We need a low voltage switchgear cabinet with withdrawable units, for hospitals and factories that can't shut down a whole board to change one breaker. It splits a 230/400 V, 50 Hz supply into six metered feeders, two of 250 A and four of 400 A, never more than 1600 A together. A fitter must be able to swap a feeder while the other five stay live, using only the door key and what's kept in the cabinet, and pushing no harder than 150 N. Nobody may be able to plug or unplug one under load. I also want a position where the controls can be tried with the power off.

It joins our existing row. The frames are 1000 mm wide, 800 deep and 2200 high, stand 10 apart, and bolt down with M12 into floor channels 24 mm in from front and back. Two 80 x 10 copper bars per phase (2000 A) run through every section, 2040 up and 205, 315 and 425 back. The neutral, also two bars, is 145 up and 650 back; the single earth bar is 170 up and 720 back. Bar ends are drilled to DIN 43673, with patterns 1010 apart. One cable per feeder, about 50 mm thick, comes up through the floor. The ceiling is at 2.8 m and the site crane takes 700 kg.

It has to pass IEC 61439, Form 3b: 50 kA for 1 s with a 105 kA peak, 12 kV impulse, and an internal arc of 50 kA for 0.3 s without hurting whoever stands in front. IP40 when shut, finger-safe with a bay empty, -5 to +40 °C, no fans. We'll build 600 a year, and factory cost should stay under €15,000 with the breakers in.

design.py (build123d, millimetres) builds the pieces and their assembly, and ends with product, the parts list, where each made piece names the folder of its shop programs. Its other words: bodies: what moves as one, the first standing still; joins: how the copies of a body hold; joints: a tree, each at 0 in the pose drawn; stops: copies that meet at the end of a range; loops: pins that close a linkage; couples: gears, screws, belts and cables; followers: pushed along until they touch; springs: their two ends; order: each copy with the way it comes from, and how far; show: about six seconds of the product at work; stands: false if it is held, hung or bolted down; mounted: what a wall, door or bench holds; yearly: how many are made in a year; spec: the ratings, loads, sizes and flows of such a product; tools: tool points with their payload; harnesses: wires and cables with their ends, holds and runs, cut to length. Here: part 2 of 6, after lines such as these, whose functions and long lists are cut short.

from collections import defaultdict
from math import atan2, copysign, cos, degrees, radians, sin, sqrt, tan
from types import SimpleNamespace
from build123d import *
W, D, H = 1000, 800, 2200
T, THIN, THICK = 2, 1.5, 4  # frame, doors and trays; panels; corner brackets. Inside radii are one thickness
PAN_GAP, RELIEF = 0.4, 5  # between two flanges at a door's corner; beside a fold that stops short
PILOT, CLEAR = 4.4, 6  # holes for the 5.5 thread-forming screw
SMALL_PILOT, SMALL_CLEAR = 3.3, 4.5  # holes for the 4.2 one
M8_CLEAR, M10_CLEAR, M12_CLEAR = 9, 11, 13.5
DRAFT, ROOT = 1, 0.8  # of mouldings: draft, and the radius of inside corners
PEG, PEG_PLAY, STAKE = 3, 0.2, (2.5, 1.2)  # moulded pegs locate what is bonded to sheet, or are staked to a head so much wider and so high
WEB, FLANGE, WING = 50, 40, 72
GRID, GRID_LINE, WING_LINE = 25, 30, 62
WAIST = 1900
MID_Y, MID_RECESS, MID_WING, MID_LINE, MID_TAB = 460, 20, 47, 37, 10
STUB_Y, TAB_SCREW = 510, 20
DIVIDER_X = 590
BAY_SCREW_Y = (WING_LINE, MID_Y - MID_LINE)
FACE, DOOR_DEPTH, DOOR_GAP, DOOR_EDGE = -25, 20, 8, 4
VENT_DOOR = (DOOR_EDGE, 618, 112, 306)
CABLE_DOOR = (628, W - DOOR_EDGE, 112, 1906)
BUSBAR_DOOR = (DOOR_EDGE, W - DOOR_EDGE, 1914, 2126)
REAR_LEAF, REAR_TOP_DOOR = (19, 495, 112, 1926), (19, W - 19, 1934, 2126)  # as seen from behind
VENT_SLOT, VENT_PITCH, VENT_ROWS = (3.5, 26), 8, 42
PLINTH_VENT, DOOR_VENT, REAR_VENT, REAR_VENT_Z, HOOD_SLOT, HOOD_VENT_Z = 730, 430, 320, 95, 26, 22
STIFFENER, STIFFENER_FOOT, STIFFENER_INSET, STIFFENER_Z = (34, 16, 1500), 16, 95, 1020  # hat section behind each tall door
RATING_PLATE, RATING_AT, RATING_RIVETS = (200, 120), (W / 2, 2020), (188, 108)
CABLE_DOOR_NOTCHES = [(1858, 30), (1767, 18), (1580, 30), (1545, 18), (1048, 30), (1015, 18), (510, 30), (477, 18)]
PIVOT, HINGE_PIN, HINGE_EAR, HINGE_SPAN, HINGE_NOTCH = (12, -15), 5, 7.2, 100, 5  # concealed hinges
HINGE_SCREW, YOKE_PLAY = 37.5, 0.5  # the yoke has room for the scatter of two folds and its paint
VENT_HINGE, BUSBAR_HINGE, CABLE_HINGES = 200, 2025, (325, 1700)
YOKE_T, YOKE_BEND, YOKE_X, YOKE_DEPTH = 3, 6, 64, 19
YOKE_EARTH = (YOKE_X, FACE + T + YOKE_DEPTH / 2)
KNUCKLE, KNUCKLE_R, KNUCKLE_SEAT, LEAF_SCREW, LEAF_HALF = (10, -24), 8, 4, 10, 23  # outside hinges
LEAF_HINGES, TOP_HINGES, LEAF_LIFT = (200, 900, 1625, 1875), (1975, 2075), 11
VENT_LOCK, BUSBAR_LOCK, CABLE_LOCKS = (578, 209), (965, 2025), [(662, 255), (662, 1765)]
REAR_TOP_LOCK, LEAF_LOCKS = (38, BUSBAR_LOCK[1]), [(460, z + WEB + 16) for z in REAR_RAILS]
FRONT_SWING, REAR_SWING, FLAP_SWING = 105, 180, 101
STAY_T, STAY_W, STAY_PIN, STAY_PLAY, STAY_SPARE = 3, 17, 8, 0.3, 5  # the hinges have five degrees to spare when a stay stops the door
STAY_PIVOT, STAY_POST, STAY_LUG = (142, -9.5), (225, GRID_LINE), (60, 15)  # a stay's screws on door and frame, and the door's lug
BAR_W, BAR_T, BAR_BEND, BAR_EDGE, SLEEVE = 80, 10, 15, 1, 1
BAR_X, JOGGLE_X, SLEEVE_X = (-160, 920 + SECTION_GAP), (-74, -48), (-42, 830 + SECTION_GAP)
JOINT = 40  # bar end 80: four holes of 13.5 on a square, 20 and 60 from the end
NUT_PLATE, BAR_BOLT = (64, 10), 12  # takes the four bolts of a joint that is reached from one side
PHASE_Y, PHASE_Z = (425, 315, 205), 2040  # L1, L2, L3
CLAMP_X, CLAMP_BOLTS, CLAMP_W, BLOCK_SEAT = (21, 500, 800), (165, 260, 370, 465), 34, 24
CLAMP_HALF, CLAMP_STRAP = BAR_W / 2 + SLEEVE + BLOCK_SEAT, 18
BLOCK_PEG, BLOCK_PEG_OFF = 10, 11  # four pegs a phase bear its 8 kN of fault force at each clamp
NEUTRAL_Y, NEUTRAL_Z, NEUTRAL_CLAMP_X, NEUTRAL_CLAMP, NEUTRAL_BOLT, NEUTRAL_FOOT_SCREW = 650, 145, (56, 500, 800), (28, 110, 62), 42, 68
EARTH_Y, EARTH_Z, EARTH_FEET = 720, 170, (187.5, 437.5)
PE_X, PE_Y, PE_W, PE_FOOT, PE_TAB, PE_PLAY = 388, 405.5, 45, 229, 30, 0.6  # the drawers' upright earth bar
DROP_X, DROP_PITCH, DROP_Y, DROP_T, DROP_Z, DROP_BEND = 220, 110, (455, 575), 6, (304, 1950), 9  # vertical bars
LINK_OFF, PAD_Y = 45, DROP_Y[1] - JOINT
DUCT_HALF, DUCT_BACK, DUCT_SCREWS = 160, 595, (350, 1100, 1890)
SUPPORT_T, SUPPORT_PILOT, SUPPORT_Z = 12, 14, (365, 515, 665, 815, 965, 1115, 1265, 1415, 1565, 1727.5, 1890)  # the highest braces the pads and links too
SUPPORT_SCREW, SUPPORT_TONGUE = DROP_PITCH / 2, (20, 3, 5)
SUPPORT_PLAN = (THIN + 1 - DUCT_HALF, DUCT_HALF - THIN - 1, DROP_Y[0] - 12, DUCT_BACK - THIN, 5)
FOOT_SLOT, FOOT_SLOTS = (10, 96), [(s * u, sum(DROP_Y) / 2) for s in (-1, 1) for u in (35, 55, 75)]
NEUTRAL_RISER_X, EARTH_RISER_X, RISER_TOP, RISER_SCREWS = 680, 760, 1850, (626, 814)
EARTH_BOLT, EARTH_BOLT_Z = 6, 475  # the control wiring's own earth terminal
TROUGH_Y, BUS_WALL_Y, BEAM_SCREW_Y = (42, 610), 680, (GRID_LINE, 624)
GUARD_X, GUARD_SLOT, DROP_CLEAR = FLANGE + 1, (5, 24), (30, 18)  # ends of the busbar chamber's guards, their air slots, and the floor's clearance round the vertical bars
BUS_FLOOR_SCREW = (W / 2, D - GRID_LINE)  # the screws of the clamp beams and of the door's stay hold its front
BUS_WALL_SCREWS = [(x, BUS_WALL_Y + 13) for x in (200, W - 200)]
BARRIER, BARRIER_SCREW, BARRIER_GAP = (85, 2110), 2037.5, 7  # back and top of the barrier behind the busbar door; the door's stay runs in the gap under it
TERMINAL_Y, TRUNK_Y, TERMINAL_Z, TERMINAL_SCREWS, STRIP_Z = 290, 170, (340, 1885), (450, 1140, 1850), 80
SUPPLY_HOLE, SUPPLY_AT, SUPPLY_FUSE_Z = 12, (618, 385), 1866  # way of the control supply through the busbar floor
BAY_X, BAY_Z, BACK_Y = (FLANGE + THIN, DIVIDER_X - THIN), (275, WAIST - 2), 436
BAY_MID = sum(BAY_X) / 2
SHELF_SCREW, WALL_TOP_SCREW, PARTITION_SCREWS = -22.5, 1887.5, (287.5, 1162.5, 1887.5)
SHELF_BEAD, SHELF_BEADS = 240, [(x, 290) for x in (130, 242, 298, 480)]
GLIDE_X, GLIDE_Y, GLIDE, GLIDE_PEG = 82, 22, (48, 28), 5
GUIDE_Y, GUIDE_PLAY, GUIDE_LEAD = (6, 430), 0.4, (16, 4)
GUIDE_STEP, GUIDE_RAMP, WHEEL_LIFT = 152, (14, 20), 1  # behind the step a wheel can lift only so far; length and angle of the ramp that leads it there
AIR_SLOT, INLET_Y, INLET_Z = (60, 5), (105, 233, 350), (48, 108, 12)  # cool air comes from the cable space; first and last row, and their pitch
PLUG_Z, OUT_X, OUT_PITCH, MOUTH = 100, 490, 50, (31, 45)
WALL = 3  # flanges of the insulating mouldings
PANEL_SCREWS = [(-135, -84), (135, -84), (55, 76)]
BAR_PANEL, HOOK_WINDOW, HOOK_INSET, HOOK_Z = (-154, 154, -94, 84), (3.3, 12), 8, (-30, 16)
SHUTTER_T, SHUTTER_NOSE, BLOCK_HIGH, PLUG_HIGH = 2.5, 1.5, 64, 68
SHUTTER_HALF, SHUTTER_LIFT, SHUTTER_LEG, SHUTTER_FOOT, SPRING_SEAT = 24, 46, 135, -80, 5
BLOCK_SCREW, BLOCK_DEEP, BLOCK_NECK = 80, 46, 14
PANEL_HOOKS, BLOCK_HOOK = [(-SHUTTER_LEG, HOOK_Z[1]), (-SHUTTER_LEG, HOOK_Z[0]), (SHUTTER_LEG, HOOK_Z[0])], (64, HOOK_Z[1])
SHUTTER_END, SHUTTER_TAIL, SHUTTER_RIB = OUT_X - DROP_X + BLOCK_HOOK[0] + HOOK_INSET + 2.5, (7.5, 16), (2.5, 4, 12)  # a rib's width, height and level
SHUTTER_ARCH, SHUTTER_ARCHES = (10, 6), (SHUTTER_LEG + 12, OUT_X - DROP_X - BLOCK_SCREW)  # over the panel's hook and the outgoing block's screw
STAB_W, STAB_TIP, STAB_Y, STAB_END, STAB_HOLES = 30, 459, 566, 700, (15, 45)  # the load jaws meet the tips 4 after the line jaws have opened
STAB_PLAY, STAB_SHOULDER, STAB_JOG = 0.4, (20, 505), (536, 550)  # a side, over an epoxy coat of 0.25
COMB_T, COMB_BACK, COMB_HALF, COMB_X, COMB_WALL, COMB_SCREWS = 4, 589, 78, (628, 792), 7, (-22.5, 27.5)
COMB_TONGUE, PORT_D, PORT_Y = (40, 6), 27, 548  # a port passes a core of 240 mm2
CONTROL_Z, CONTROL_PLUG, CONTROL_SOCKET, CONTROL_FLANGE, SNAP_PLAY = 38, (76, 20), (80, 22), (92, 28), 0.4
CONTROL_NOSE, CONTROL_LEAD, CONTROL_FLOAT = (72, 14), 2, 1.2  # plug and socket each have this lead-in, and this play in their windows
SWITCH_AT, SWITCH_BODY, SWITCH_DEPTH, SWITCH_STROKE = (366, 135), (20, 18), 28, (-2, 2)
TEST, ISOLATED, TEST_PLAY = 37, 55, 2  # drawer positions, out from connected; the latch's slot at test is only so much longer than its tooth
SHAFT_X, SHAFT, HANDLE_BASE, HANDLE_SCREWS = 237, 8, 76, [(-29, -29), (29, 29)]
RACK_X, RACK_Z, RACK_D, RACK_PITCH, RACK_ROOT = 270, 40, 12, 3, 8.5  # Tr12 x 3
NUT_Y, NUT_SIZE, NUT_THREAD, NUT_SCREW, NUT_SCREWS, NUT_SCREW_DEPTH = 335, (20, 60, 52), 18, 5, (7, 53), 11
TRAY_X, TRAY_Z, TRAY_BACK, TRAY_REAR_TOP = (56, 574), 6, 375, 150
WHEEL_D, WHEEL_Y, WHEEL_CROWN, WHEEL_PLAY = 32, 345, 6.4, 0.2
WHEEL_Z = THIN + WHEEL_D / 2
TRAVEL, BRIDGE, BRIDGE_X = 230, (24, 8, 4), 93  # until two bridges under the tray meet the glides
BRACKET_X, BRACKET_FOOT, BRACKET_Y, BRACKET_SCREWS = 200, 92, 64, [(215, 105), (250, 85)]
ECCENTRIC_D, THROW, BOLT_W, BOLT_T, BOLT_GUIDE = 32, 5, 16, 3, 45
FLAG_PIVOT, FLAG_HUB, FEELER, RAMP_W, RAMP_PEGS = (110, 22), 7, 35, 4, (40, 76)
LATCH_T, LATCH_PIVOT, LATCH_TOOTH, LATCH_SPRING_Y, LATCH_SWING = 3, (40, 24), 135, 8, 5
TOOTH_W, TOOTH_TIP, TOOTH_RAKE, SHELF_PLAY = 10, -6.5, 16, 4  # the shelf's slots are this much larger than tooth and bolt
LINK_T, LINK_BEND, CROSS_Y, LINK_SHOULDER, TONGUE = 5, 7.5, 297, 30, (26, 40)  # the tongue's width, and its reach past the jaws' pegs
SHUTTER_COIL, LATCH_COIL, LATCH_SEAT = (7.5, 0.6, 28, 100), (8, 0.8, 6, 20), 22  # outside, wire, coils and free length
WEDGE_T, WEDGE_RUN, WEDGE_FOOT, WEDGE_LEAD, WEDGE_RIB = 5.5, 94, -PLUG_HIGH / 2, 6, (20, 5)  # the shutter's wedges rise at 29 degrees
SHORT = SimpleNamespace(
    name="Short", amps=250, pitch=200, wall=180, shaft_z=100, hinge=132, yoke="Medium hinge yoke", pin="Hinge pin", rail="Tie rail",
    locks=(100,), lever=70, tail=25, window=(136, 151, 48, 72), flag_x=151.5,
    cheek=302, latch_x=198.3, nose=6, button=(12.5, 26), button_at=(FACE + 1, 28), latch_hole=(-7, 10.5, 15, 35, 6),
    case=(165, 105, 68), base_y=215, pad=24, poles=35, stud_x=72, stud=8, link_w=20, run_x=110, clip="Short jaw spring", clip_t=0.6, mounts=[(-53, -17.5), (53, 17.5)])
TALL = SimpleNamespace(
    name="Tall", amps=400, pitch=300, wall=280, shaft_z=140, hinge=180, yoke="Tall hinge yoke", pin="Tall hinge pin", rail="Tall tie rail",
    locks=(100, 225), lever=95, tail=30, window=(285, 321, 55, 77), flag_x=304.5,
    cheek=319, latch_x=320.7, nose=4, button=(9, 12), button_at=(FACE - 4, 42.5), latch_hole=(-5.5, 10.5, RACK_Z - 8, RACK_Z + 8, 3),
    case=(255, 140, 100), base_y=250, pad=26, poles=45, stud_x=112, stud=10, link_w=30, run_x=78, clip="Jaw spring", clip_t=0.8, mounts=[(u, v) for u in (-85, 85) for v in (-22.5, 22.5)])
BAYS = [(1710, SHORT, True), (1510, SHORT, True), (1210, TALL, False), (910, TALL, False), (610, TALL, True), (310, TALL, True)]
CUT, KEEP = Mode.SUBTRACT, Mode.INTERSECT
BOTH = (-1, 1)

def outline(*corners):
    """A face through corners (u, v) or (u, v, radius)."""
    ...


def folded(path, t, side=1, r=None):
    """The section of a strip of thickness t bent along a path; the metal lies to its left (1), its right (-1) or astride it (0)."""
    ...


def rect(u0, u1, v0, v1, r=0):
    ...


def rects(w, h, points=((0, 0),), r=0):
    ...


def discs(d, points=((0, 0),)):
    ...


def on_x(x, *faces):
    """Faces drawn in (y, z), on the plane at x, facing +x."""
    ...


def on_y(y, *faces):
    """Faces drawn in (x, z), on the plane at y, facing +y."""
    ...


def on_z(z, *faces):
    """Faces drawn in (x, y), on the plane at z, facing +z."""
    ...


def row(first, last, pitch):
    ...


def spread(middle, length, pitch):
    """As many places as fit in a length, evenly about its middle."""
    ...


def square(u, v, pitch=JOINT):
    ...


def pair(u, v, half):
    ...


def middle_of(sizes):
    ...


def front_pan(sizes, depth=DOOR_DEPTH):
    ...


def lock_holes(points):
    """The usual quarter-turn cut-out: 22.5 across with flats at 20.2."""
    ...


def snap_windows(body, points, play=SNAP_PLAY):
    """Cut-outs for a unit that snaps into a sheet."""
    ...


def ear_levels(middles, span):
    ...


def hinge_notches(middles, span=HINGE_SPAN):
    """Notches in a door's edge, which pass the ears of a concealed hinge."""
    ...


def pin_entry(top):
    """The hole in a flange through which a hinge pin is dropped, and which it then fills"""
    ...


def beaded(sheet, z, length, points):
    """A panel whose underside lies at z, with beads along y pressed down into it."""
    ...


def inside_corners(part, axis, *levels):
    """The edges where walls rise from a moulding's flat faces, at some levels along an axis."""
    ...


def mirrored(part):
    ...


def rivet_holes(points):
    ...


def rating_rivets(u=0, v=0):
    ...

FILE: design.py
def make_busbar_door():
    with BuildPart() as door:
        add(front_pan(BUSBAR_DOOR))
        extrude(on_y(FACE, *lock_holes([BUSBAR_LOCK]), *rivet_holes(rating_rivets(*RATING_AT))), T, mode=CUT)
        extrude(on_x(DOOR_EDGE, *hinge_notches([BUSBAR_HINGE])), T, mode=CUT)
        extrude(pin_entry(BUSBAR_DOOR[3]), -T, mode=CUT)
    return door.part


def make_vent_door():
    x0, x1, z0, z1 = VENT_DOOR
    with BuildPart() as door:
        add(front_pan(VENT_DOOR))
        extrude(on_y(FACE, *rects(*VENT_SLOT, [(x, z) for x in spread((x0 + x1) / 2, DOOR_VENT, VENT_PITCH) for z in spread((z0 + z1) / 2, 2 * VENT_ROWS, VENT_ROWS)])), T, mode=CUT)
        extrude(on_y(FACE, *lock_holes([VENT_LOCK])), T, mode=CUT)
        extrude(on_x(x0, *hinge_notches([VENT_HINGE])), T, mode=CUT)
        extrude(pin_entry(z1), -T, mode=CUT)
    return door.part


def make_cable_door():
    with BuildPart() as door:
        add(front_pan(CABLE_DOOR))
        extrude(on_y(FACE, *lock_holes(CABLE_LOCKS)), T, mode=CUT)
        extrude(on_x(CABLE_DOOR[1], *hinge_notches(CABLE_HINGES)), -T, mode=CUT)
        extrude(on_x(CABLE_DOOR[0], *[rect(FACE + 10, 0, z - high / 2, z + high / 2) for z, high in CABLE_DOOR_NOTCHES]), T, mode=CUT)
    return door.part


def rear_door(sizes, locks, edge_x, hinges):
    with BuildPart() as door:
        add(front_pan(sizes))
        extrude(on_y(FACE, *lock_holes(locks)), T, mode=CUT)
        extrude(on_y(FACE, *rects(*VENT_SLOT, [(x, sizes[2] + REAR_VENT_Z) for x in spread(middle_of(sizes)[0], REAR_VENT, VENT_PITCH)])), T, mode=CUT)
        extrude(on_x(edge_x, *discs(PILOT, [(KNUCKLE[1] + LEAF_SCREW, z) for z in hinges])), T, both=True, mode=CUT)
    return door.part


def make_right_rear_door():
    return rear_door(REAR_LEAF, LEAF_LOCKS, REAR_LEAF[0], LEAF_HINGES)


def make_left_rear_door():
    return mirrored(make_right_rear_door())


def make_rear_top_door():
    return rear_door(REAR_TOP_DOOR, [REAR_TOP_LOCK], REAR_TOP_DOOR[1], TOP_HINGES)


def make_door_stiffener():
    """Spot-welded behind the lock edge of a tall door, so that it neither twists nor bellies under an arc"""
    wide, deep, long = STIFFENER
    side = [(wide / 2, deep), (wide / 2, THIN), (wide / 2 + STIFFENER_FOOT, THIN)]
    with BuildPart() as hat:
        extrude(on_z(0, folded([(-x, y) for x, y in side[::-1]] + side, THIN, -1)), long / 2, both=True)
        extrude(on_y(deep, *discs(M8_CLEAR, [(0, z) for z in spread(0, long - 4 * GRID, 8 * GRID)])), -THIN, mode=CUT)  # drain the pretreatment baths
    return hat.part


def hinge_ears(span):
    """The fixed half of a concealed hinge: two ears, whose slanted backs clear the open door. From the door's face to the post they fill their slits in its seal"""
    (x, y), r, slant = PIVOT, HINGE_EAR, radians(FRONT_SWING + STAY_SPARE - 90)
    heel, toe = [(x + (sin(slant) * (v - y) + FACE + 2 * T - y + relief) / cos(slant), v) for v, relief in ((-YOKE_PLAY, 0), (y - r, 1))]
    root = x + 7
    ear = outline((root, -2 * T), (root - RELIEF, -2 * T), (root - RELIEF, -YOKE_PLAY), heel, (*toe, r), (x + 10, y - r, r), (FLANGE, -6), (FLANGE, -2 * T))
    with BuildPart() as ears:
        extrude(on_x(root, folded([(-RELIEF, -span / 2), (0, -span / 2), (0, span / 2), (-RELIEF, span / 2)], T)), FLANGE - root)
        for z in ear_levels([0], span):
            extrude(on_z(z, ear), T / 2, both=True)
        extrude(on_z(0, *discs(HINGE_PIN, [PIVOT])), span, both=True, mode=CUT)
    return ears.part


def make_hinge_strip():
    with BuildPart() as strip:
        add(hinge_ears(HINGE_SPAN))
        extrude(on_y(0, *discs(CLEAR, [(GRID_LINE, s * HINGE_SCREW) for s in BOTH])), -T, mode=CUT)
    return strip.part


def yoke_arm():
    """It nests in the corner of the door."""
    (x, y), edge, back = PIVOT, DOOR_EDGE + T, FACE + T
    return outline((edge, back, T + 0.5), (YOKE_X, back), (YOKE_X, back + YOKE_DEPTH), (x + 8, back + YOKE_DEPTH), (x + 3, y + 6), (edge, y + 6))


def hinge_yoke(span):
    """The door's half of a concealed hinge. It is welded on edge behind the door's face, and is tapped for the door's earth bolt"""
    half, back = span / 2 + YOKE_T + YOKE_PLAY, FACE + T
    with BuildPart() as yoke:
        extrude(on_y(back, folded([(0, -half), (YOKE_X, -half), (YOKE_X, half), (0, half)], YOKE_T, 1, YOKE_BEND)), YOKE_DEPTH)
        extrude(on_z(0, yoke_arm()), span, both=True, mode=KEEP)
        extrude(on_z(0, *discs(HINGE_PIN, [PIVOT])), span, both=True, mode=CUT)
        extrude(on_x(YOKE_X, *discs(EARTH_BOLT, [(YOKE_EARTH[1], 0)])), -YOKE_T, mode=CUT)
    return yoke.part


def make_short_hinge_yoke():
    return hinge_yoke(HINGE_SPAN)


def make_medium_hinge_yoke():
    return hinge_yoke(SHORT.hinge)


def make_tall_hinge_yoke():
    return hinge_yoke(TALL.hinge)


def stay_span(swing):
    """From a stay's screw on the door, opened by an angle, to its screw on the frame."""
    return Vector(STAY_POST) - Vector(PIVOT) - (Vector(STAY_PIVOT) - Vector(PIVOT)).rotate(Axis.Z, -swing)


def make_door_stay():
    """The end of its slot stops the open door, and spares the hinges: 100 N on the widest door's edge pull it with 1100 N"""
    shut, opened = (round(stay_span(swing).length, 1) for swing in (0, FRONT_SWING))
    half, slot = STAY_W / 2, (STAY_PIN + STAY_PLAY) / 2
    with BuildPart() as stay:
        extrude(on_z(0, rect(-half, opened + STAY_PIN / 2 + half, -half, half, half)), STAY_T)
        extrude(on_z(0, *discs(2 * slot), rect(shut - STAY_PIN, opened + STAY_PIN / 2, -slot, slot, slot)), STAY_T, mode=CUT)
    return stay.part


def make_stay_lug():
    """Spot-welded behind a door"""
    wide, high = STAY_LUG
    with BuildPart() as lug:
        extrude(on_x(0, folded([(FACE + T, high), (FACE + T, -T), (-THIN, -T)], T)), wide / 2, both=True)
        fillet(lug.edges().group_by(Axis.Y)[-1].filter_by(Axis.Z), 6)
        extrude(on_z(0, *discs(PILOT, [(0, STAY_PIVOT[1])])), -T, mode=CUT)
    return lug.part


# ---------------------------------------------------------------- Partitions
def bay_wall(front, vented):
    with BuildPart() as wall:
        extrude(on_x(0, rect(front, BACK_Y - 1, *BAY_Z, 3)), THIN)
        extrude(on_x(0, *discs(CLEAR, [(y, z) for y in BAY_SCREW_Y for z in [WALL_TOP_SCREW] + [level + SHELF_SCREW for level, _, _ in BAYS]])), THIN, mode=CUT)
        if not vented:
            extrude(on_x(0, *discs(PILOT, [(y, z) for y in (TERMINAL_Y, TRUNK_Y) for z in TERMINAL_SCREWS])), THIN, mode=CUT)
            extrude(on_x(0, *snap_windows(SWITCH_BODY, [(SWITCH_AT[0], level + SWITCH_AT[1]) for level, _, _ in BAYS])), THIN, mode=CUT)
            extrude(on_x(0, *rects(*AIR_SLOT, [(y, level + z) for level, _, _ in BAYS for z in row(*INLET_Z) for y in INLET_Y])), THIN, mode=CUT)
        else:
            extrude(on_x(0, *rects(*AIR_SLOT, [(y, level + z) for level, size, _ in BAYS for z in row(55, size.pitch - 50, 22) for y in spread(sum(BAY_SCREW_Y) / 2, 240, 80)])), THIN, mode=CUT)
    return wall.part


def make_vented_bay_wall():
    return bay_wall(WEB + T, True)


def make_cable_partition():
    return bay_wall(5, False)


def duct_screws():
    return [p for z in DUCT_SCREWS for p in pair(DROP_X, z, DUCT_HALF + 9)]


def make_back_partition():
    levels, line = [level for level, _, _ in BAYS], MID_Y + MID_LINE
    with BuildPart() as wall:
        extrude(on_z(BAY_Z[0], folded([(FLANGE, MID_Y + MID_WING), (FLANGE, BACK_Y), (DIVIDER_X, BACK_Y), (DIVIDER_X, MID_Y + MID_WING)], THIN)), BAY_Z[1] - BAY_Z[0])
        extrude(on_y(BACK_Y, *rects(268, 72, [(DROP_X, z + PLUG_Z) for z in levels], 3), *rects(140, 54, [(OUT_X, z + PLUG_Z) for z in levels], 2), *snap_windows(CONTROL_SOCKET, [(OUT_X, z + CONTROL_Z) for z in levels], CONTROL_FLOAT)), THIN, mode=CUT)
        extrude(on_y(BACK_Y, *discs(SMALL_PILOT, [(DROP_X + u, z + PLUG_Z + v) for z in levels for u, v in PANEL_SCREWS]), *discs(CLEAR, duct_screws())), THIN, mode=CUT)
        extrude(on_y(BACK_Y, *discs(SMALL_PILOT, [p for z in levels for p in pair(OUT_X, z + PLUG_Z, BLOCK_SCREW)])), THIN, mode=CUT)
        extrude(on_x(FLANGE, *discs(CLEAR, [(line, z) for z in PARTITION_SCREWS])), DIVIDER_X - FLANGE, mode=CUT)
        extrude(on_x(DIVIDER_X, *discs(CLEAR, [(line, z + PLUG_Z + v) for z in levels for v in COMB_SCREWS])), -THIN, mode=CUT)
    return wall.part


def support_screws():
    return pair(0, DROP_Z[0] - SUPPORT_T / 2, SUPPORT_SCREW) + [(SUPPORT_SCREW, z) for z in SUPPORT_Z]


def make_bar_duct():
    front, (wide, _, thick) = BACK_Y + 2 * THIN, SUPPORT_TONGUE
    with BuildPart() as duct:
        extrude(on_z(BAY_Z[0], folded([(-DUCT_HALF - 16, front), (-DUCT_HALF, front), (-DUCT_HALF, DUCT_BACK), (DUCT_HALF, DUCT_BACK), (DUCT_HALF, front), (DUCT_HALF + 16, front)], THIN, -1)), BAY_Z[1] - BAY_Z[0])
        extrude(on_y(front, *discs(PILOT, [(x - DROP_X, z) for x, z in duct_screws()])), -THIN, mode=CUT)
        extrude(on_y(DUCT_BACK, *discs(CLEAR, support_screws()), *snap_windows((wide, thick), [(-SUPPORT_SCREW, z) for z in SUPPORT_Z])), -THIN, mode=CUT)
        extrude(on_x(DUCT_HALF, *rects(COMB_T + 1, COMB_TONGUE[0] + 1, [(COMB_BACK - COMB_T / 2 - 0.3, level + PLUG_Z) for level, _, _ in BAYS])), -THIN, mode=CUT)
    return duct.part


def beam_screws(x=0):
    return [p for y in BEAM_SCREW_Y for p in pair(x, y, GRID)]


def make_busbar_floor():
    """Its one large opening lies wholly over the bar duct, and slotted flanges close the trough's ends."""
    (front, rear), (beside, behind), edge, first = TROUGH_Y, DROP_CLEAR, GUARD_X + 2 * THIN, WING + T
    last = rear - 2 * THIN - 1
    with BuildPart() as floor:
        extrude(on_x(edge, folded([(16, WEB), (front, WEB), (front, 0), (rear, 0), (rear, WEB), (D - 16, WEB)], THIN)), W - 2 * edge)
        extrude(on_z(0, *rects(2 * (FLANGE + 10), 2 * first, [(x, y) for x in (0, W) for y in (0, D)])), WEB + THIN, mode=CUT)  # pass the screws in the posts' wings
        extrude(on_y(first, folded([(GUARD_X, WEB), (GUARD_X, 0), (W - GUARD_X, 0), (W - GUARD_X, WEB)], THIN)), last - first)
        extrude(on_x(0, *rects(*GUARD_SLOT, [(y, WEB / 2) for y in spread((first + last) / 2, last - first - WEB, 2 * GUARD_SLOT[0])])), W, mode=CUT)
        extrude(on_z(0, rect(DROP_X - DROP_PITCH - beside, DROP_X + DROP_PITCH + beside, DROP_Y[0] - behind, DROP_Y[1] + behind, 6)), THIN, mode=CUT)
        extrude(on_z(0, *rects(5, 60, [(x, y) for x in row(660, 920, 20) for y in (120, 520)]), *discs(PILOT, [(DIVIDER_X + FLANGE - MID_TAB, MID_Y)]), *discs(SUPPLY_HOLE, [SUPPLY_AT])), THIN, mode=CUT)
        extrude(on_z(0, *rects(LINK_T + LINK_BEND + PE_PLAY, PE_W + PE_PLAY, [(PE_X + LINK_BEND / 2, PE_Y)])), THIN, mode=CUT)
        beams = [p for x in CLAMP_X[1:] for p in beam_screws(x)]
        extrude(on_z(WEB, *discs(CLEAR, [BUS_FLOOR_SCREW, STAY_POST] + [p for p in beams if p[1] < front]), *discs(PILOT, BUS_WALL_SCREWS + [p for p in beams if p[1] > rear])), THIN, mode=CUT)
    return floor.part


def make_busbar_wall():
    """Its two returns run forward to the stub posts, so that nothing live is reached through the rear top door."""
    high, inset = H - WAIST - WEB - THIN, 2 * THIN + 1
    with BuildPart() as wall:
        extrude(on_z(inset, folded([(GUARD_X, STUB_Y), (GUARD_X, BUS_WALL_Y + THIN), (W - GUARD_X, BUS_WALL_Y + THIN), (W - GUARD_X, STUB_Y)], THIN, -1)), high - 2 * inset)
        extrude(on_x(GUARD_X + inset, folded([(BUS_WALL_Y + 22, high), (BUS_WALL_Y, high), (BUS_WALL_Y, 0), (BUS_WALL_Y + 22, 0)], THIN)), W - 2 * (GUARD_X + inset))
        extrude(on_z(0, *discs(CLEAR, BUS_WALL_SCREWS)), THIN, mode=CUT)
        extrude(on_z(high, *discs(PILOT, BUS_WALL_SCREWS)), -THIN, mode=CUT)
    return wall.part


def make_busbar_barrier():
    """Stands between the busbar door and the live bars, and comes out only with a screwdriver. Its lips reach the floor's ledge and the header's sill, too closely for a finger."""
    (y, top), low, inset, beams = BARRIER, WAIST + WEB + THIN + BARRIER_GAP, 2 * THIN + 1, PHASE_Z - CLAMP_HALF
    foot = WAIST + WEB + GRID / 2 + inset
    with BuildPart() as barrier:
        extrude(on_z(foot, folded([(FLANGE, WEB + T), (FLANGE, y), (W - FLANGE, y), (W - FLANGE, WEB + T)], THIN, -1)), top - inset - foot)
        extrude(on_x(FLANGE + inset, folded([(TROUGH_Y[0] - inset, low), (y, low), (y, top), (inset, top)], THIN)), W - 2 * FLANGE - 2 * inset)
        extrude(on_z(low, *rects(CLAMP_W, 2 * y, [(x, 0) for x in CLAMP_X[1:]])), beams + T - low, mode=CUT)  # over the clamp beams
        extrude(on_z(low, *rects(2 * (FLANGE + 10), 2 * y, [(0, 0), (W, 0)])), foot - low, mode=CUT)  # past the waist rails' screws
        extrude(on_x(0, *discs(CLEAR, [(WING_LINE, BARRIER_SCREW)])), W, mode=CUT)
    return barrier.part


# ---------------------------------------------------------------- Bars
def drawn_bar(strip, wide, thick):
    """Drawn copper with round edges, astride the plane in which it is bent."""
    with BuildPart() as bar:
        extrude(strip, wide / 2, both=True)
        fillet([edge for edge in bar.edges() if round(edge.length, 3) not in (wide, thick)], BAR_EDGE)
    return bar.part


def through_bar(holes):
    """An 80 x 10 bar through the cabinet. Its left end is set forward by one thickness, to lap the bar of the next section."""
    with BuildPart() as bar:
        add(drawn_bar(on_z(0, folded([(BAR_X[0], -BAR_T), (JOGGLE_X[0], -BAR_T), (JOGGLE_X[1], 0), (BAR_X[1], 0)], BAR_T, 0, BAR_BEND)), BAR_W, BAR_T))
        extrude(on_y(-2 * BAR_T, *discs(M12_CLEAR, square(BAR_X[0] + JOINT, 0) + square(BAR_X[1] - JOINT, 0) + holes)), 4 * BAR_T, mode=CUT)
    return bar.part


def link_x(phase):
    return DROP_X + (phase - 1) * DROP_PITCH + LINK_OFF


def make_main_bar_l1():
    return through_bar(square(link_x(0), 0))


def make_main_bar_l2():
    return through_bar(square(link_x(1), 0))


def make_main_bar_l3():
    return through_bar(square(link_x(2), 0))


def make_neutral_bar():
    return through_bar([(NEUTRAL_RISER_X, s * JOINT / 2) for s in BOTH])


def make_earth_bar():
    return through_bar([(EARTH_RISER_X, s * JOINT / 2) for s in BOTH] + [(x, 0) for x in EARTH_FEET])


def make_sleeve(joint_x):
    """Shrunk on in two lengths, which leave the joint bare."""
    with BuildPart() as sleeve:
        extrude(on_x(SLEEVE_X[0], *rects(BAR_T + 2 * SLEEVE, BAR_W + 2 * SLEEVE, r=BAR_EDGE + SLEEVE)), SLEEVE_X[1] - SLEEVE_X[0])
        extrude(on_x(SLEEVE_X[0], *rects(BAR_T - 0.04, BAR_W - 0.04, r=BAR_EDGE - 0.02)), W, mode=CUT)
        extrude(on_x(joint_x, *rects(2 * BAR_T, 2 * BAR_W)), BAR_W / 2 + 10, both=True, mode=CUT)
    return sleeve.part


def make_dropper_bar():
    top = DROP_Z[1] - DROP_T / 2
    with BuildPart() as bar:
        add(drawn_bar(on_y(sum(DROP_Y) / 2, folded([(0, DROP_Z[0]), (0, top), (LINK_OFF + BAR_W / 2, top)], DROP_T, 0, DROP_BEND)), DROP_Y[1] - DROP_Y[0], DROP_T))
        extrude(on_z(DROP_Z[1], *discs(M12_CLEAR, square(LINK_OFF, PAD_Y))), -DROP_T, mode=CUT)
    return bar.part


def dropper_link(phase):
    y, low = PHASE_Y[phase], DROP_Z[1] + BAR_T / 2
    with BuildPart() as link:
        add(drawn_bar(on_x(0, folded([(y, PHASE_Z + BAR_W / 2), (y, low), (DROP_Y[1], low)], BAR_T, 0, BAR_BEND)), BAR_W, BAR_T))
        extrude(on_y(y - BAR_T / 2, *discs(M12_CLEAR, square(0, PHASE_Z))), BAR_T, mode=CUT)
        extrude(on_z(DROP_Z[1], *discs(M12_CLEAR, square(0, PAD_Y))), BAR_T, mode=CUT)
    return link.part


def make_dropper_link_l1():
    return dropper_link(0)


def make_dropper_link_l2():
    return dropper_link(1)


def make_dropper_link_l3():
    return dropper_link(2)


def make_nut_plate():
    side, thick = NUT_PLATE
    with BuildPart() as plate:
        extrude(on_z(0, *rects(side, side, r=(side - JOINT) / 2)), thick)
        extrude(on_z(0, *discs(BAR_BOLT, square(0, 0))), thick, mode=CUT)
    return plate.part


def pressed_support():
    """A tongue and a screw hold it to the back of the bar duct"""
    middle, (wide, reach, thick) = sum(DROP_Y) / 2, SUPPORT_TONGUE
    with BuildPart() as support:
        extrude(on_z(0, rect(*SUPPORT_PLAN)), SUPPORT_T / 2, both=True, taper=DRAFT)
        extrude(on_z(0, *rects(wide, 2 * reach, [(-SUPPORT_SCREW, SUPPORT_PLAN[3])], 1)), thick / 2, both=True, taper=DRAFT)
        for way in BOTH:
            extrude(on_z(0, *rects(DROP_T + 0.2, DROP_Y[1] - DROP_Y[0] + 0.2, [(k * DROP_PITCH, middle) for k in (-1, 0, 1)], BAR_EDGE)), way * SUPPORT_T / 2, taper=-DRAFT, mode=CUT)
            extrude(on_z(0, *rects(56, 96, pair(0, middle, DROP_PITCH / 2), 8)), way * SUPPORT_T / 2, taper=-DRAFT, mode=CUT)  # chimneys
    return support.part


def edge_drilled(plate, *places):
    """With pilots for the screws through the back of the bar duct"""
    with BuildPart() as drilled:
        add(plate)
        extrude(on_y(SUPPORT_PLAN[3], *discs(PILOT, [(x, 0) for x in places])), -SUPPORT_PILOT, mode=CUT)
    return drilled.part


def make_dropper_support():
    return edge_drilled(pressed_support(), SUPPORT_SCREW)


def make_dropper_foot():
    with BuildPart() as foot:
        extrude(on_z(0, rect(*SUPPORT_PLAN)), SUPPORT_T / 2, both=True)
        extrude(on_z(0, *rects(*FOOT_SLOT, FOOT_SLOTS, FOOT_SLOT[0] / 2)), SUPPORT_T, both=True, mode=CUT)
    return edge_drilled(foot.part, -SUPPORT_SCREW, SUPPORT_SCREW)


def bar_slots(floor):
    """Two slots for a pair of sleeved bars, open upward from a floor."""
    return rects(BAR_T + 2 * SLEEVE + 0.2, BAR_W, pair(0, floor + BAR_W / 2, BAR_T))


def block_pegs(y=0):
    return [(0, y + s * BLOCK_PEG_OFF) for s in BOTH]


def make_bar_block():
    high = BLOCK_SEAT + 16
    with BuildPart() as block:
        extrude(on_x(0, outline((-22, 0, 4), (22, 0, 4), (33, 14, 8), (33, high, 3), (-33, high, 3), (-33, 14, 8))), CLAMP_W / 2, both=True, taper=DRAFT / 2)
        for way in BOTH:
            extrude(on_x(0, *bar_slots(BLOCK_SEAT)), way * CLAMP_W / 2, taper=-DRAFT / 2, mode=CUT)
            extrude(on_x(way * 3, rect(-19, 19, 7, 17, 3), *rects(6, 18, pair(0, 25, 25), 2)), way * CLAMP_W / 2, taper=-DRAFT, mode=CUT)  # cored
        extrude(on_z(1, *discs(BLOCK_PEG - PEG_PLAY, block_pegs())), -1 - T)
    return block.part


def clamp_holes():
    return discs(M8_CLEAR, [(0, y) for y in CLAMP_BOLTS]) + discs(BLOCK_PEG, [p for y in PHASE_Y for p in block_pegs(y)])


def clamp_channel(depth):
    with BuildPart() as rail:
        extrude(on_y(CLAMP_BOLTS[0] - 15, folded([(CLAMP_W / 2, -depth), (CLAMP_W / 2, 0), (-CLAMP_W / 2, 0), (-CLAMP_W / 2, -depth)], T)), CLAMP_BOLTS[-1] - CLAMP_BOLTS[0] + 30)
        extrude(on_z(0, *clamp_holes()), -T, mode=CUT)
    return rail.part


def make_clamp_rail():
    depth = PHASE_Z - CLAMP_HALF - WAIST - WEB
    with BuildPart() as rail:
        add(clamp_channel(depth))
        extrude(on_x(0, *discs(7, pair(PHASE_Y[1], -14, GRID / 2) + pair(PHASE_Y[1], -14, 4.5 * GRID))), CLAMP_W, both=True, mode=CUT)
    return rail.part


def make_clamp_strap():
    return clamp_channel(CLAMP_STRAP)


def make_clamp_beam():
    foot, half = WAIST + WEB + THIN + T + CLAMP_HALF - PHASE_Z, CLAMP_W / 2 - 2
    with BuildPart() as beam:
        extrude(on_y(BEAM_SCREW_Y[0] - 12, folded([(33, foot), (half, foot), (half, 0), (-half, 0), (-half, foot), (-33, foot)], T)), BEAM_SCREW_Y[1] - BEAM_SCREW_Y[0] + 24)
        extrude(on_z(0, *clamp_holes(), *discs(CLEAR, beam_screws())), -WEB, mode=CUT)
    return beam.part


def neutral_slots():
    with BuildPart() as slots:
        extrude(on_z(-BAR_W / 2 - SLEEVE, *rects(NEUTRAL_CLAMP[0] + 10, BAR_T + 2 * SLEEVE + 0.2, [(0, s * BAR_T) for s in BOTH])), BAR_W / 2 + SLEEVE, taper=-DRAFT)
    return slots.part


def make_neutral_clamp():
    """One half; it meets the other at z = 0."""
    wide, long, high = NEUTRAL_CLAMP
    with BuildPart() as clamp:
        extrude(on_z(0, *rects(wide, long, r=4)), -high, taper=DRAFT)
        add(neutral_slots(), mode=CUT)
        extrude(on_z(-high, *discs(M8_CLEAR, [(0, s * NEUTRAL_BOLT) for s in BOTH])), high, taper=-DRAFT / 2, mode=CUT)
        extrude(on_z(-high, *rects(12, 60, r=3)), 13, taper=DRAFT, mode=CUT)  # cored
        extrude(on_z(0, *rects(14, 9, [(0, s * 27) for s in BOTH], 3)), -40, taper=DRAFT, mode=CUT)
    return clamp.part


def make_neutral_foot():
    top, half = NEUTRAL_Z - NEUTRAL_CLAMP[2] - WEB - THIN, NEUTRAL_CLAMP[1] / 2 + 1
    with BuildPart() as foot:
        extrude(on_x(0, folded([(half + 20, T), (half, T), (half, top), (-half, top), (-half, T), (-half - 20, T)], T)), 13, both=True)
        extrude(on_z(0, *discs(M8_CLEAR, [(0, s * NEUTRAL_BOLT) for s in BOTH]), *discs(CLEAR, [(0, s * NEUTRAL_FOOT_SCREW) for s in BOTH])), top, mode=CUT)
    return foot.part


def make_earth_foot():
    """Carries the earth bar and bonds it to the frame"""
    back = EARTH_Y + BAR_T / 2
    with BuildPart() as foot:
        extrude(on_x(0, folded([(back, EARTH_Z + 25), (back, WEB + THIN), (D - 18, WEB + THIN)], THICK)), 25, both=True)
        extrude(on_y(back, *discs(M12_CLEAR, [(0, EARTH_Z)])), THICK, mode=CUT)
        extrude(on_z(WEB, *discs(CLEAR, pair(0, D - GRID_LINE, GRID / 2))), 10, mode=CUT)
    return foot.part


def riser(wide, thick, bar_z):
    """An upright bar of the cable space, with an M10 hole every 100"""
    with BuildPart() as bar:
        extrude(on_z(bar_z - BAR_W / 2, *rects(wide, thick, r=BAR_EDGE)), RISER_TOP - bar_z + BAR_W / 2)
        extrude(on_y(-thick / 2, *discs(M12_CLEAR, [(0, bar_z + s * JOINT / 2) for s in BOTH]), *discs(M10_CLEAR, [(0, z) for z in row(325, RISER_TOP, 100)])), thick, mode=CUT)
    return bar.part


def make_neutral_riser():
    return riser(50, BAR_T, NEUTRAL_Z)


def make_earth_riser():
    with BuildPart() as bar:
        add(riser(40, DROP_T, EARTH_Z))
        extrude(on_y(-DROP_T / 2, *discs(EARTH_BOLT, [(0, EARTH_BOLT_Z)])), DROP_T, mode=CUT)
    return bar.part


def make_drawer_earth_bar():
    """Hangs by its tab on the busbar floor, down through a slot in each shelf; every drawer's earth spring grips it"""
    top = WAIST + THIN + LINK_T / 2
    with BuildPart() as bar:
        add(drawn_bar(on_y(0, folded([(0, PE_FOOT), (0, top), (PE_TAB, top)], LINK_T, 0, LINK_BEND)), PE_W, LINK_T))
        extrude(on_x(0, *discs(M12_CLEAR, [(0, PE_FOOT + PE_W / 2)])), LINK_T, both=True, mode=CUT)
    return bar.part


def make_earth_link():
    """From the foot of the drawers' earth bar, over the neutral, to the earth bar"""
    x, y, pad, top, start = PE_X + LINK_T, EARTH_Y - (BAR_T + LINK_T) / 2, EARTH_FEET[1], PE_FOOT + PE_W, PE_Y - PE_W / 2
    with BuildPart() as link:
        extrude(on_z(PE_FOOT, folded([(x, start), (x, y), (pad, y)], LINK_T, 0, LINK_BEND)), PE_W)
        extrude(on_y(y, outline((pad - PE_W / 2, top), (pad - PE_W / 2, EARTH_Z - PE_W / 2, 4), (pad + PE_W / 2, EARTH_Z - PE_W / 2, 4), (pad + PE_W / 2, top, 4))), LINK_T / 2, both=True)
        extrude(on_x(x, *discs(M12_CLEAR, [(PE_Y, PE_FOOT + PE_W / 2)])), LINK_T, both=True, mode=CUT)
        extrude(on_y(y, *discs(M12_CLEAR, [(pad, EARTH_Z)])), LINK_T, both=True, mode=CUT)
    return link.part


def make_riser_bracket():
    (left, right), face, foot = RISER_SCREWS, EARTH_Y - BAR_T / 2, D - 2 * T
    with BuildPart() as bracket:
        extrude(on_z(0, folded([(left - 10, foot), (left + 14, foot), (left + 14, face), (right - 14, face), (right - 14, foot), (right + 10, foot)], T)), 19, both=True)
        extrude(on_y(face, *discs(M10_CLEAR, [(NEUTRAL_RISER_X, 0), (EARTH_RISER_X, 0)]), *discs(CLEAR, [(left, 0), (right, 0)])), D - face, mode=CUT)
    return bracket.part


# ---------------------------------------------------------------- Bays
def glide_pegs(x=0, y=0):
    return [(u, y) for u in spread(x, 33, 11)]


def ramp_pegs(x=0):
    return [(x, y) for y in RAMP_PEGS]


def bolt_y():
    return BRACKET_Y - 0.2 - BOLT_T / 2

def shelf(size):
    (left, right), rear = BAY_X, BACK_Y - 2
    with BuildPart() as plate:
        extrude(on_y(2 * THIN + 1, folded([(right, -32), (right, 0), (left, 0), (left, -32)], THIN)), rear - 4 * THIN - 2)
        extrude(on_x(left + 2 * THIN + 1, folded([(rear, -12), (rear, 0), (0, 0), (0, -12)], THIN)), right - left - 4 * THIN - 2)
        extrude(on_x(left, *discs(CLEAR, [(y, SHELF_SCREW) for y in BAY_SCREW_Y])), right - left, mode=CUT)
        extrude(on_z(0, *discs(GLIDE_PEG, glide_pegs(GLIDE_X, GLIDE_Y) + glide_pegs(2 * BAY_MID - GLIDE_X, GLIDE_Y)), *discs(PEG, ramp_pegs(size.flag_x))), -THIN, mode=CUT)
        extrude(on_z(0, *rects(BOLT_W + SHELF_PLAY, BOLT_T + SHELF_PLAY + 1, [(SHAFT_X, bolt_y() - out) for out in (0, TEST)])), -THIN, mode=CUT)
        extrude(on_z(0, *rects(LATCH_T + SHELF_PLAY, TOOTH_W + SHELF_PLAY, [(size.latch_x, LATCH_TOOTH - out) for out in (0, ISOLATED)])), -THIN, mode=CUT)
        extrude(on_z(0, *rects(LATCH_T + SHELF_PLAY, TOOTH_W + TEST_PLAY, [(size.latch_x, LATCH_TOOTH - TEST)])), -THIN, mode=CUT)  # keeps the jaws clear of the live bars
        extrude(on_z(0, *rects(LINK_T + PE_PLAY, PE_W + PE_PLAY, [(PE_X, PE_Y)])), -THIN, mode=CUT)
        if size is TALL:
            extrude(on_z(0, *discs(5.5, [(RACK_X, NUT_Y + y) for y in NUT_SCREWS])), -THIN, mode=CUT)
    return beaded(plate.part, -THIN, SHELF_BEAD, SHELF_BEADS)


def make_short_shelf():
    return shelf(SHORT)


def make_tall_shelf():
    return shelf(TALL)


def make_guide_rail():
    """The wheel runs on its foot. Its upper flange guides the tray's side and holds the wheel down: closely at the rear, where the wedges must find the shutter's edge,
    and in front with room to lift the drawer over its stops."""
    reach, low = TRAY_X[0] - BAY_X[0] - GUIDE_PLAY, 2 * THIN + WHEEL_D + WHEEL_LIFT
    (front, rear), (run, rise), (long, angle), high = GUIDE_Y, GUIDE_LEAD, GUIDE_RAMP, low + BRIDGE[2]
    tip, start, inset = (GUIDE_STEP - long * cos(radians(angle)), low + long * sin(radians(angle))), GUIDE_STEP + 1, rise / 2
    with BuildPart() as rail:
        extrude(on_y(front, folded([(0, low - 2 * THIN - 1), (0, 0), (reach, 0)], THIN)), rear - front)
        for top, first, last in ((high, front, GUIDE_STEP - long - 1), (low, start, rear)):
            extrude(on_y(first, folded([(reach, top), (0, top), (0, WHEEL_Z)], THIN)), last - first)
        extrude(on_x(3 * THIN, folded([tip, (GUIDE_STEP, low), (start + 1, low)], THIN, -1)), reach - inset - 3 * THIN)
        for top, y, lead in ((high, front, rise), (low, start, inset)):
            extrude(on_z(top, outline((reach, y + run), (reach, y), (reach - lead, y))), -THIN, mode=CUT)  # leads the tray in
    return rail.part


def make_mirrored_guide_rail():
    return mirrored(make_guide_rail())


def staked(body, hole, pegs):
    """With pegs through the shelf, whose ends are melted down to heads."""
    with BuildPart() as piece:
        add(body)
        extrude(on_z(0, *discs(hole - PEG_PLAY, pegs)), -THIN)
        extrude(on_z(-THIN, *discs(hole + STAKE[0], pegs)), -STAKE[1])
    return piece.part


def make_glide():
    """The tray slides on it, and its back stops the tray's bridge, so that the drawer comes out only when it is lifted."""
    wall, rib = 2.5, GLIDE_PEG
    wide = (GLIDE[1] - rib) / 2 - wall
    with BuildPart() as glide:
        extrude(on_z(TRAY_Z, *rects(*GLIDE, r=2)), -TRAY_Z, taper=DRAFT)
        extrude(on_z(0, *rects(GLIDE[0] - 2 * wall, wide, [(0, s * (rib + wide) / 2) for s in BOTH], 1)), TRAY_Z - wall, taper=DRAFT, mode=CUT)
        fillet(inside_corners(glide, Axis.Z, TRAY_Z - wall), ROOT)
    return staked(glide.part, GLIDE_PEG, glide_pegs())


def make_position_ramp():
    """Three steps under the flag's feeler: isolated, test and connected."""
    at = FLAG_PIVOT[0] - FEELER
    with BuildPart() as ramp:
        extrude(on_x(0, outline((10, 0), (at + 9, 0), (at + 9, 5.5), (at - 9, 5.5), (at - TEST + 8, 3.5), (at - TEST - 5, 3.5), (at - ISOLATED + 7, 1.5), (at - ISOLATED - 5, 1.5), (10, 0.9))), RAMP_W / 2, both=True)
    return staked(ramp.part, PEG, ramp_pegs())


def make_rack_nut():
    wide, long, high = NUT_SIZE
    with BuildPart() as nut:
        extrude(on_z(0, *rects(wide, long, [(0, long / 2)])), high)
        extrude(on_y(0, *discs(RACK_D, [(0, RACK_Z)])), long, mode=CUT)
        extrude(on_y(NUT_THREAD, *discs(RACK_D + 1, [(0, RACK_Z)])), long, mode=CUT)
        chamfer(nut.edges().filter_by(GeomType.CIRCLE).sort_by(Axis.Y)[0], 1)
        extrude(on_z(0, *discs(NUT_SCREW, [(0, y) for y in NUT_SCREWS])), NUT_SCREW_DEPTH, mode=CUT)
        extrude(on_z(0, *discs(NUT_SCREW - 0.8, [(0, y) for y in NUT_SCREWS])), NUT_SCREW_DEPTH + 2, mode=CUT)
    return nut.part


def poles(pitch):
    return [(k * pitch, 0) for k in (-1, 0, 1)]


def hook_windows(spots):
    return on_y(0, *rects(*HOOK_WINDOW, [(x + copysign(HOOK_INSET + HOOK_WINDOW[0] / 2, x), z) for x, z in spots]))


def with_hooks(moulding, spots):
    """Hooks that guide the shutter; each stands over a window, through which the mould forms it."""
    tip, root = HOOK_INSET, HOOK_INSET + HOOK_WINDOW[0]
    hook = [(root, 0), (root + 2.5, 0), (root + 2.4, WALL + 2.4), (tip, WALL + 2.4), (tip, WALL), (root, WALL)]
    with BuildPart() as hooked:
        add(moulding)
        extrude(hook_windows(spots), -WALL, mode=CUT)
        for x, z in spots:
            extrude(on_z(z, outline(*[(x + copysign(u, x), -WALL - y) for u, y in hook])), HOOK_WINDOW[1] / 2, both=True)
    return hooked.part


def make_bar_panel():
    """The insulating front of the vertical bars' housing: a collar round each mouth, hooks that guide the shutter, and its spring seats."""
    with BuildPart() as panel:
        extrude(on_y(0, rect(*BAR_PANEL, 4)), -WALL, taper=DRAFT)
        extrude(on_y(0, *rects(MOUTH[0] + 4, MOUTH[1] + 4, poles(DROP_PITCH), 4)), 12, taper=DRAFT)
        fillet(inside_corners(panel, Axis.Y, 0), ROOT)
        extrude(on_y(-WALL, *rects(*MOUTH, poles(DROP_PITCH), 2), *rects(WEDGE_T + 2.5, 56, pair(0, -4, DROP_PITCH / 2), 1)), 12 + WALL, taper=-DRAFT, mode=CUT)
        extrude(on_y(-WALL, *rects(*(side + 3 for side in WEDGE_RIB), pair(0, WEDGE_FOOT + WEDGE_RIB[1] / 2, DROP_PITCH / 2), 1)), WALL, taper=-DRAFT, mode=CUT)
        extrude(on_y(0, *discs(SMALL_CLEAR, PANEL_SCREWS)), -WALL, mode=CUT)
        extrude(on_y(-WALL, *rects(7.6, WALL, pair(0, SPRING_SEAT + WALL / 2, SHUTTER_LEG))), -7.8, taper=DRAFT / 2)
    return with_hooks(panel.part, PANEL_HOOKS)


def shutter_channels():
    """The rooms in the shutter's back: two for its springs, and one under each arch."""
    wide, deep = SHUTTER_ARCH
    with BuildPart() as channels:
        extrude(on_y(0, *rects(8.8, SHUTTER_HALF - SHUTTER_FOOT, pair(0, (SHUTTER_HALF + SHUTTER_FOOT) / 2 + WALL, SHUTTER_LEG))), -8.2, taper=DRAFT)
        fillet(channels.edges().group_by(Axis.Y)[0].filter_by(Axis.Z), ROOT)
        extrude(on_y(0, *rects(wide, 2 * SHUTTER_HALF + 1, [(x, 0) for x in SHUTTER_ARCHES])), -deep, taper=DRAFT)
    return channels.part


def make_shutter():
    """Closed, it covers the three line mouths and the three outgoing ones, which a feeder may feed back; each leg houses a spring. Between its arches it passes behind the earth bar."""
    legs, (wide, deep), (tail, drop), (rib, high, level) = (SHUTTER_HALF + SHUTTER_FOOT) / 2, SHUTTER_ARCH, SHUTTER_TAIL, SHUTTER_RIB
    spans = ((2 - SHUTTER_LEG, SHUTTER_LEG - 2), (SHUTTER_ARCHES[1], SHUTTER_END - tail))
    with BuildPart() as shutter:
        extrude(on_y(0, *rects(2 * SHUTTER_LEG, 2 * SHUTTER_HALF)), -SHUTTER_T)
        fillet(shutter.edges().group_by(Axis.Y)[0].sort_by(Axis.Z)[0], SHUTTER_NOSE)  # rides on the wedges
        extrude(on_y(0, outline((SHUTTER_LEG, SHUTTER_HALF), (SHUTTER_LEG, -SHUTTER_HALF), (SHUTTER_END - tail, -SHUTTER_HALF, 1), (SHUTTER_END - tail, -SHUTTER_HALF - drop, 2),
                                (SHUTTER_END, -SHUTTER_HALF - drop, 2), (SHUTTER_END, SHUTTER_HALF, 2))), -SHUTTER_T)
        extrude(on_y(-SHUTTER_T, *[rect(*span, s * level - rib / 2, s * level + rib / 2) for span in spans for s in BOTH]), -high, taper=DRAFT)
        fillet(inside_corners(shutter, Axis.Y, -SHUTTER_T), ROOT)
        extrude(on_y(0, *rects(18, SHUTTER_HALF - SHUTTER_FOOT, pair(0, legs, SHUTTER_LEG + 2))), -SHUTTER_T)
        extrude(on_y(-SHUTTER_T, *rects(14, SHUTTER_HALF - SHUTTER_FOOT, pair(0, legs, SHUTTER_LEG))), -8, taper=DRAFT)
        extrude(on_y(-SHUTTER_T, *rects(wide + 2 * SHUTTER_T, 2 * SHUTTER_HALF, [(x, 0) for x in SHUTTER_ARCHES])), -deep, taper=DRAFT)
        add(shutter_channels(), mode=CUT)
    return shutter.part


def coil(outer, wire, length):
    with BuildPart() as spring:
        extrude(on_z(0, *discs(outer)), length)
        extrude(on_z(0, *discs(outer - 2 * wire)), length, mode=CUT)
    return spring.part


def shutter_spring_foot():
    return SHUTTER_FOOT + WALL + SHUTTER_LIFT


def make_shutter_spring():
    """2.6 N with the shutter closed, 9 N open."""
    return coil(*SHUTTER_COIL[:2], SPRING_SEAT - shutter_spring_foot())


def make_outgoing_block():
    deep = BLOCK_DEEP
    with BuildPart() as block:
        extrude(on_y(0, *rects(2 * BLOCK_SCREW + 16, BLOCK_HIGH, r=4)), -WALL)
        extrude(on_y(0, *rects(MOUTH[0] + 5, MOUTH[1] + 5, poles(OUT_PITCH), 4)), deep + WALL, taper=DRAFT / 2)
        extrude(on_y(deep + WALL, *rects(DROP_T + 6, STAB_W + 6, poles(OUT_PITCH), 2)), BLOCK_NECK, taper=DRAFT)
        extrude(on_y(-WALL, *rects(*MOUTH, poles(OUT_PITCH), 2)), deep + WALL, taper=DRAFT / 2, mode=CUT)
        fillet(inside_corners(block, Axis.Y, 0, deep, deep + WALL), ROOT)
        extrude(on_y(deep, *rects(DROP_T + 2 * STAB_PLAY, STAB_W + 2 * STAB_PLAY, poles(OUT_PITCH), STAB_PLAY)), 20, taper=-DRAFT / 2, mode=CUT)
        extrude(on_y(0, *discs(SMALL_CLEAR, pair(0, 0, BLOCK_SCREW))), -WALL, mode=CUT)
    return with_hooks(block.part, [BLOCK_HOOK])


def stab_places():
    """Where each blade stands across the bay, and the level of its terminal."""
    return [(OUT_X + u, -u) for u, _ in poles(OUT_PITCH)]


def stab(phase):
    """The fixed outgoing blade. Its shoulders bear on the outgoing block as the drawer is drawn. It steps on edge to its own level,
    so that in the cable space a fault bends it the strong way; bar end 30: holes of 11, 15 from the end and 30 on."""
    (x, z), half, (wing, heel), seat = stab_places()[phase], STAB_W / 2, STAB_SHOULDER, BACK_Y + BLOCK_DEEP + WALL + BLOCK_NECK + STAB_PLAY
    edges = []
    for s in BOTH:
        jog = [(heel, s * wing), (heel + wing - half, s * half)] if not z else [(STAB_JOG[0], z + s * half, 3)] if s * z > 0 else [(heel, s * wing), (STAB_JOG[1], z + s * half, 3)]
        edges += [(STAB_TIP, s * (half - 2)), (STAB_TIP + 2, s * half), (seat, s * half), (seat, s * wing), *jog, (COMB_BACK, z + s * half)][::s]
    with BuildPart() as bar:
        extrude(on_z(0, folded([(x, STAB_TIP), (x, STAB_Y), (STAB_END, STAB_Y)], DROP_T, 0, DROP_BEND)), COMB_HALF, both=True)
        extrude(on_x(0, outline(*edges)), W, mode=KEEP)
        extrude(on_y(STAB_Y, *discs(M10_CLEAR, [(STAB_END - u, z) for u in STAB_HOLES])), DROP_T, both=True, mode=CUT)
    return bar.part


def make_stab_l1():
    return stab(0)


def make_stab_l2():
    return stab(1)


def make_stab_l3():
    return stab(2)


def box_plan(out=0):
    """The terminal box, seen from the front."""
    return rect(COMB_X[0] - out, COMB_X[1] + out, -COMB_HALF - out, COMB_HALF + out, 6 + out)


def comb_wall_x():
    """The root of the drafted wall that lies on the middle post's wing."""
    return DIVIDER_X + T - (COMB_BACK - COMB_T - MID_Y - MID_WING) * tan(radians(DRAFT / 2))


def comb_windows():
    spans = ((comb_wall_x(), COMB_WALL), (COMB_X[0], COMB_T))
    with BuildPart() as windows:
        for x, thick in spans:
            extrude(on_y(STAB_Y - DROP_T / 2 - STAB_PLAY, *rects(thick + 3, STAB_W + 2 * STAB_PLAY, [(x + thick / 2, z) for _, z in stab_places()])), COMB_BACK - STAB_Y + DROP_T, taper=-DRAFT)
    return windows.part
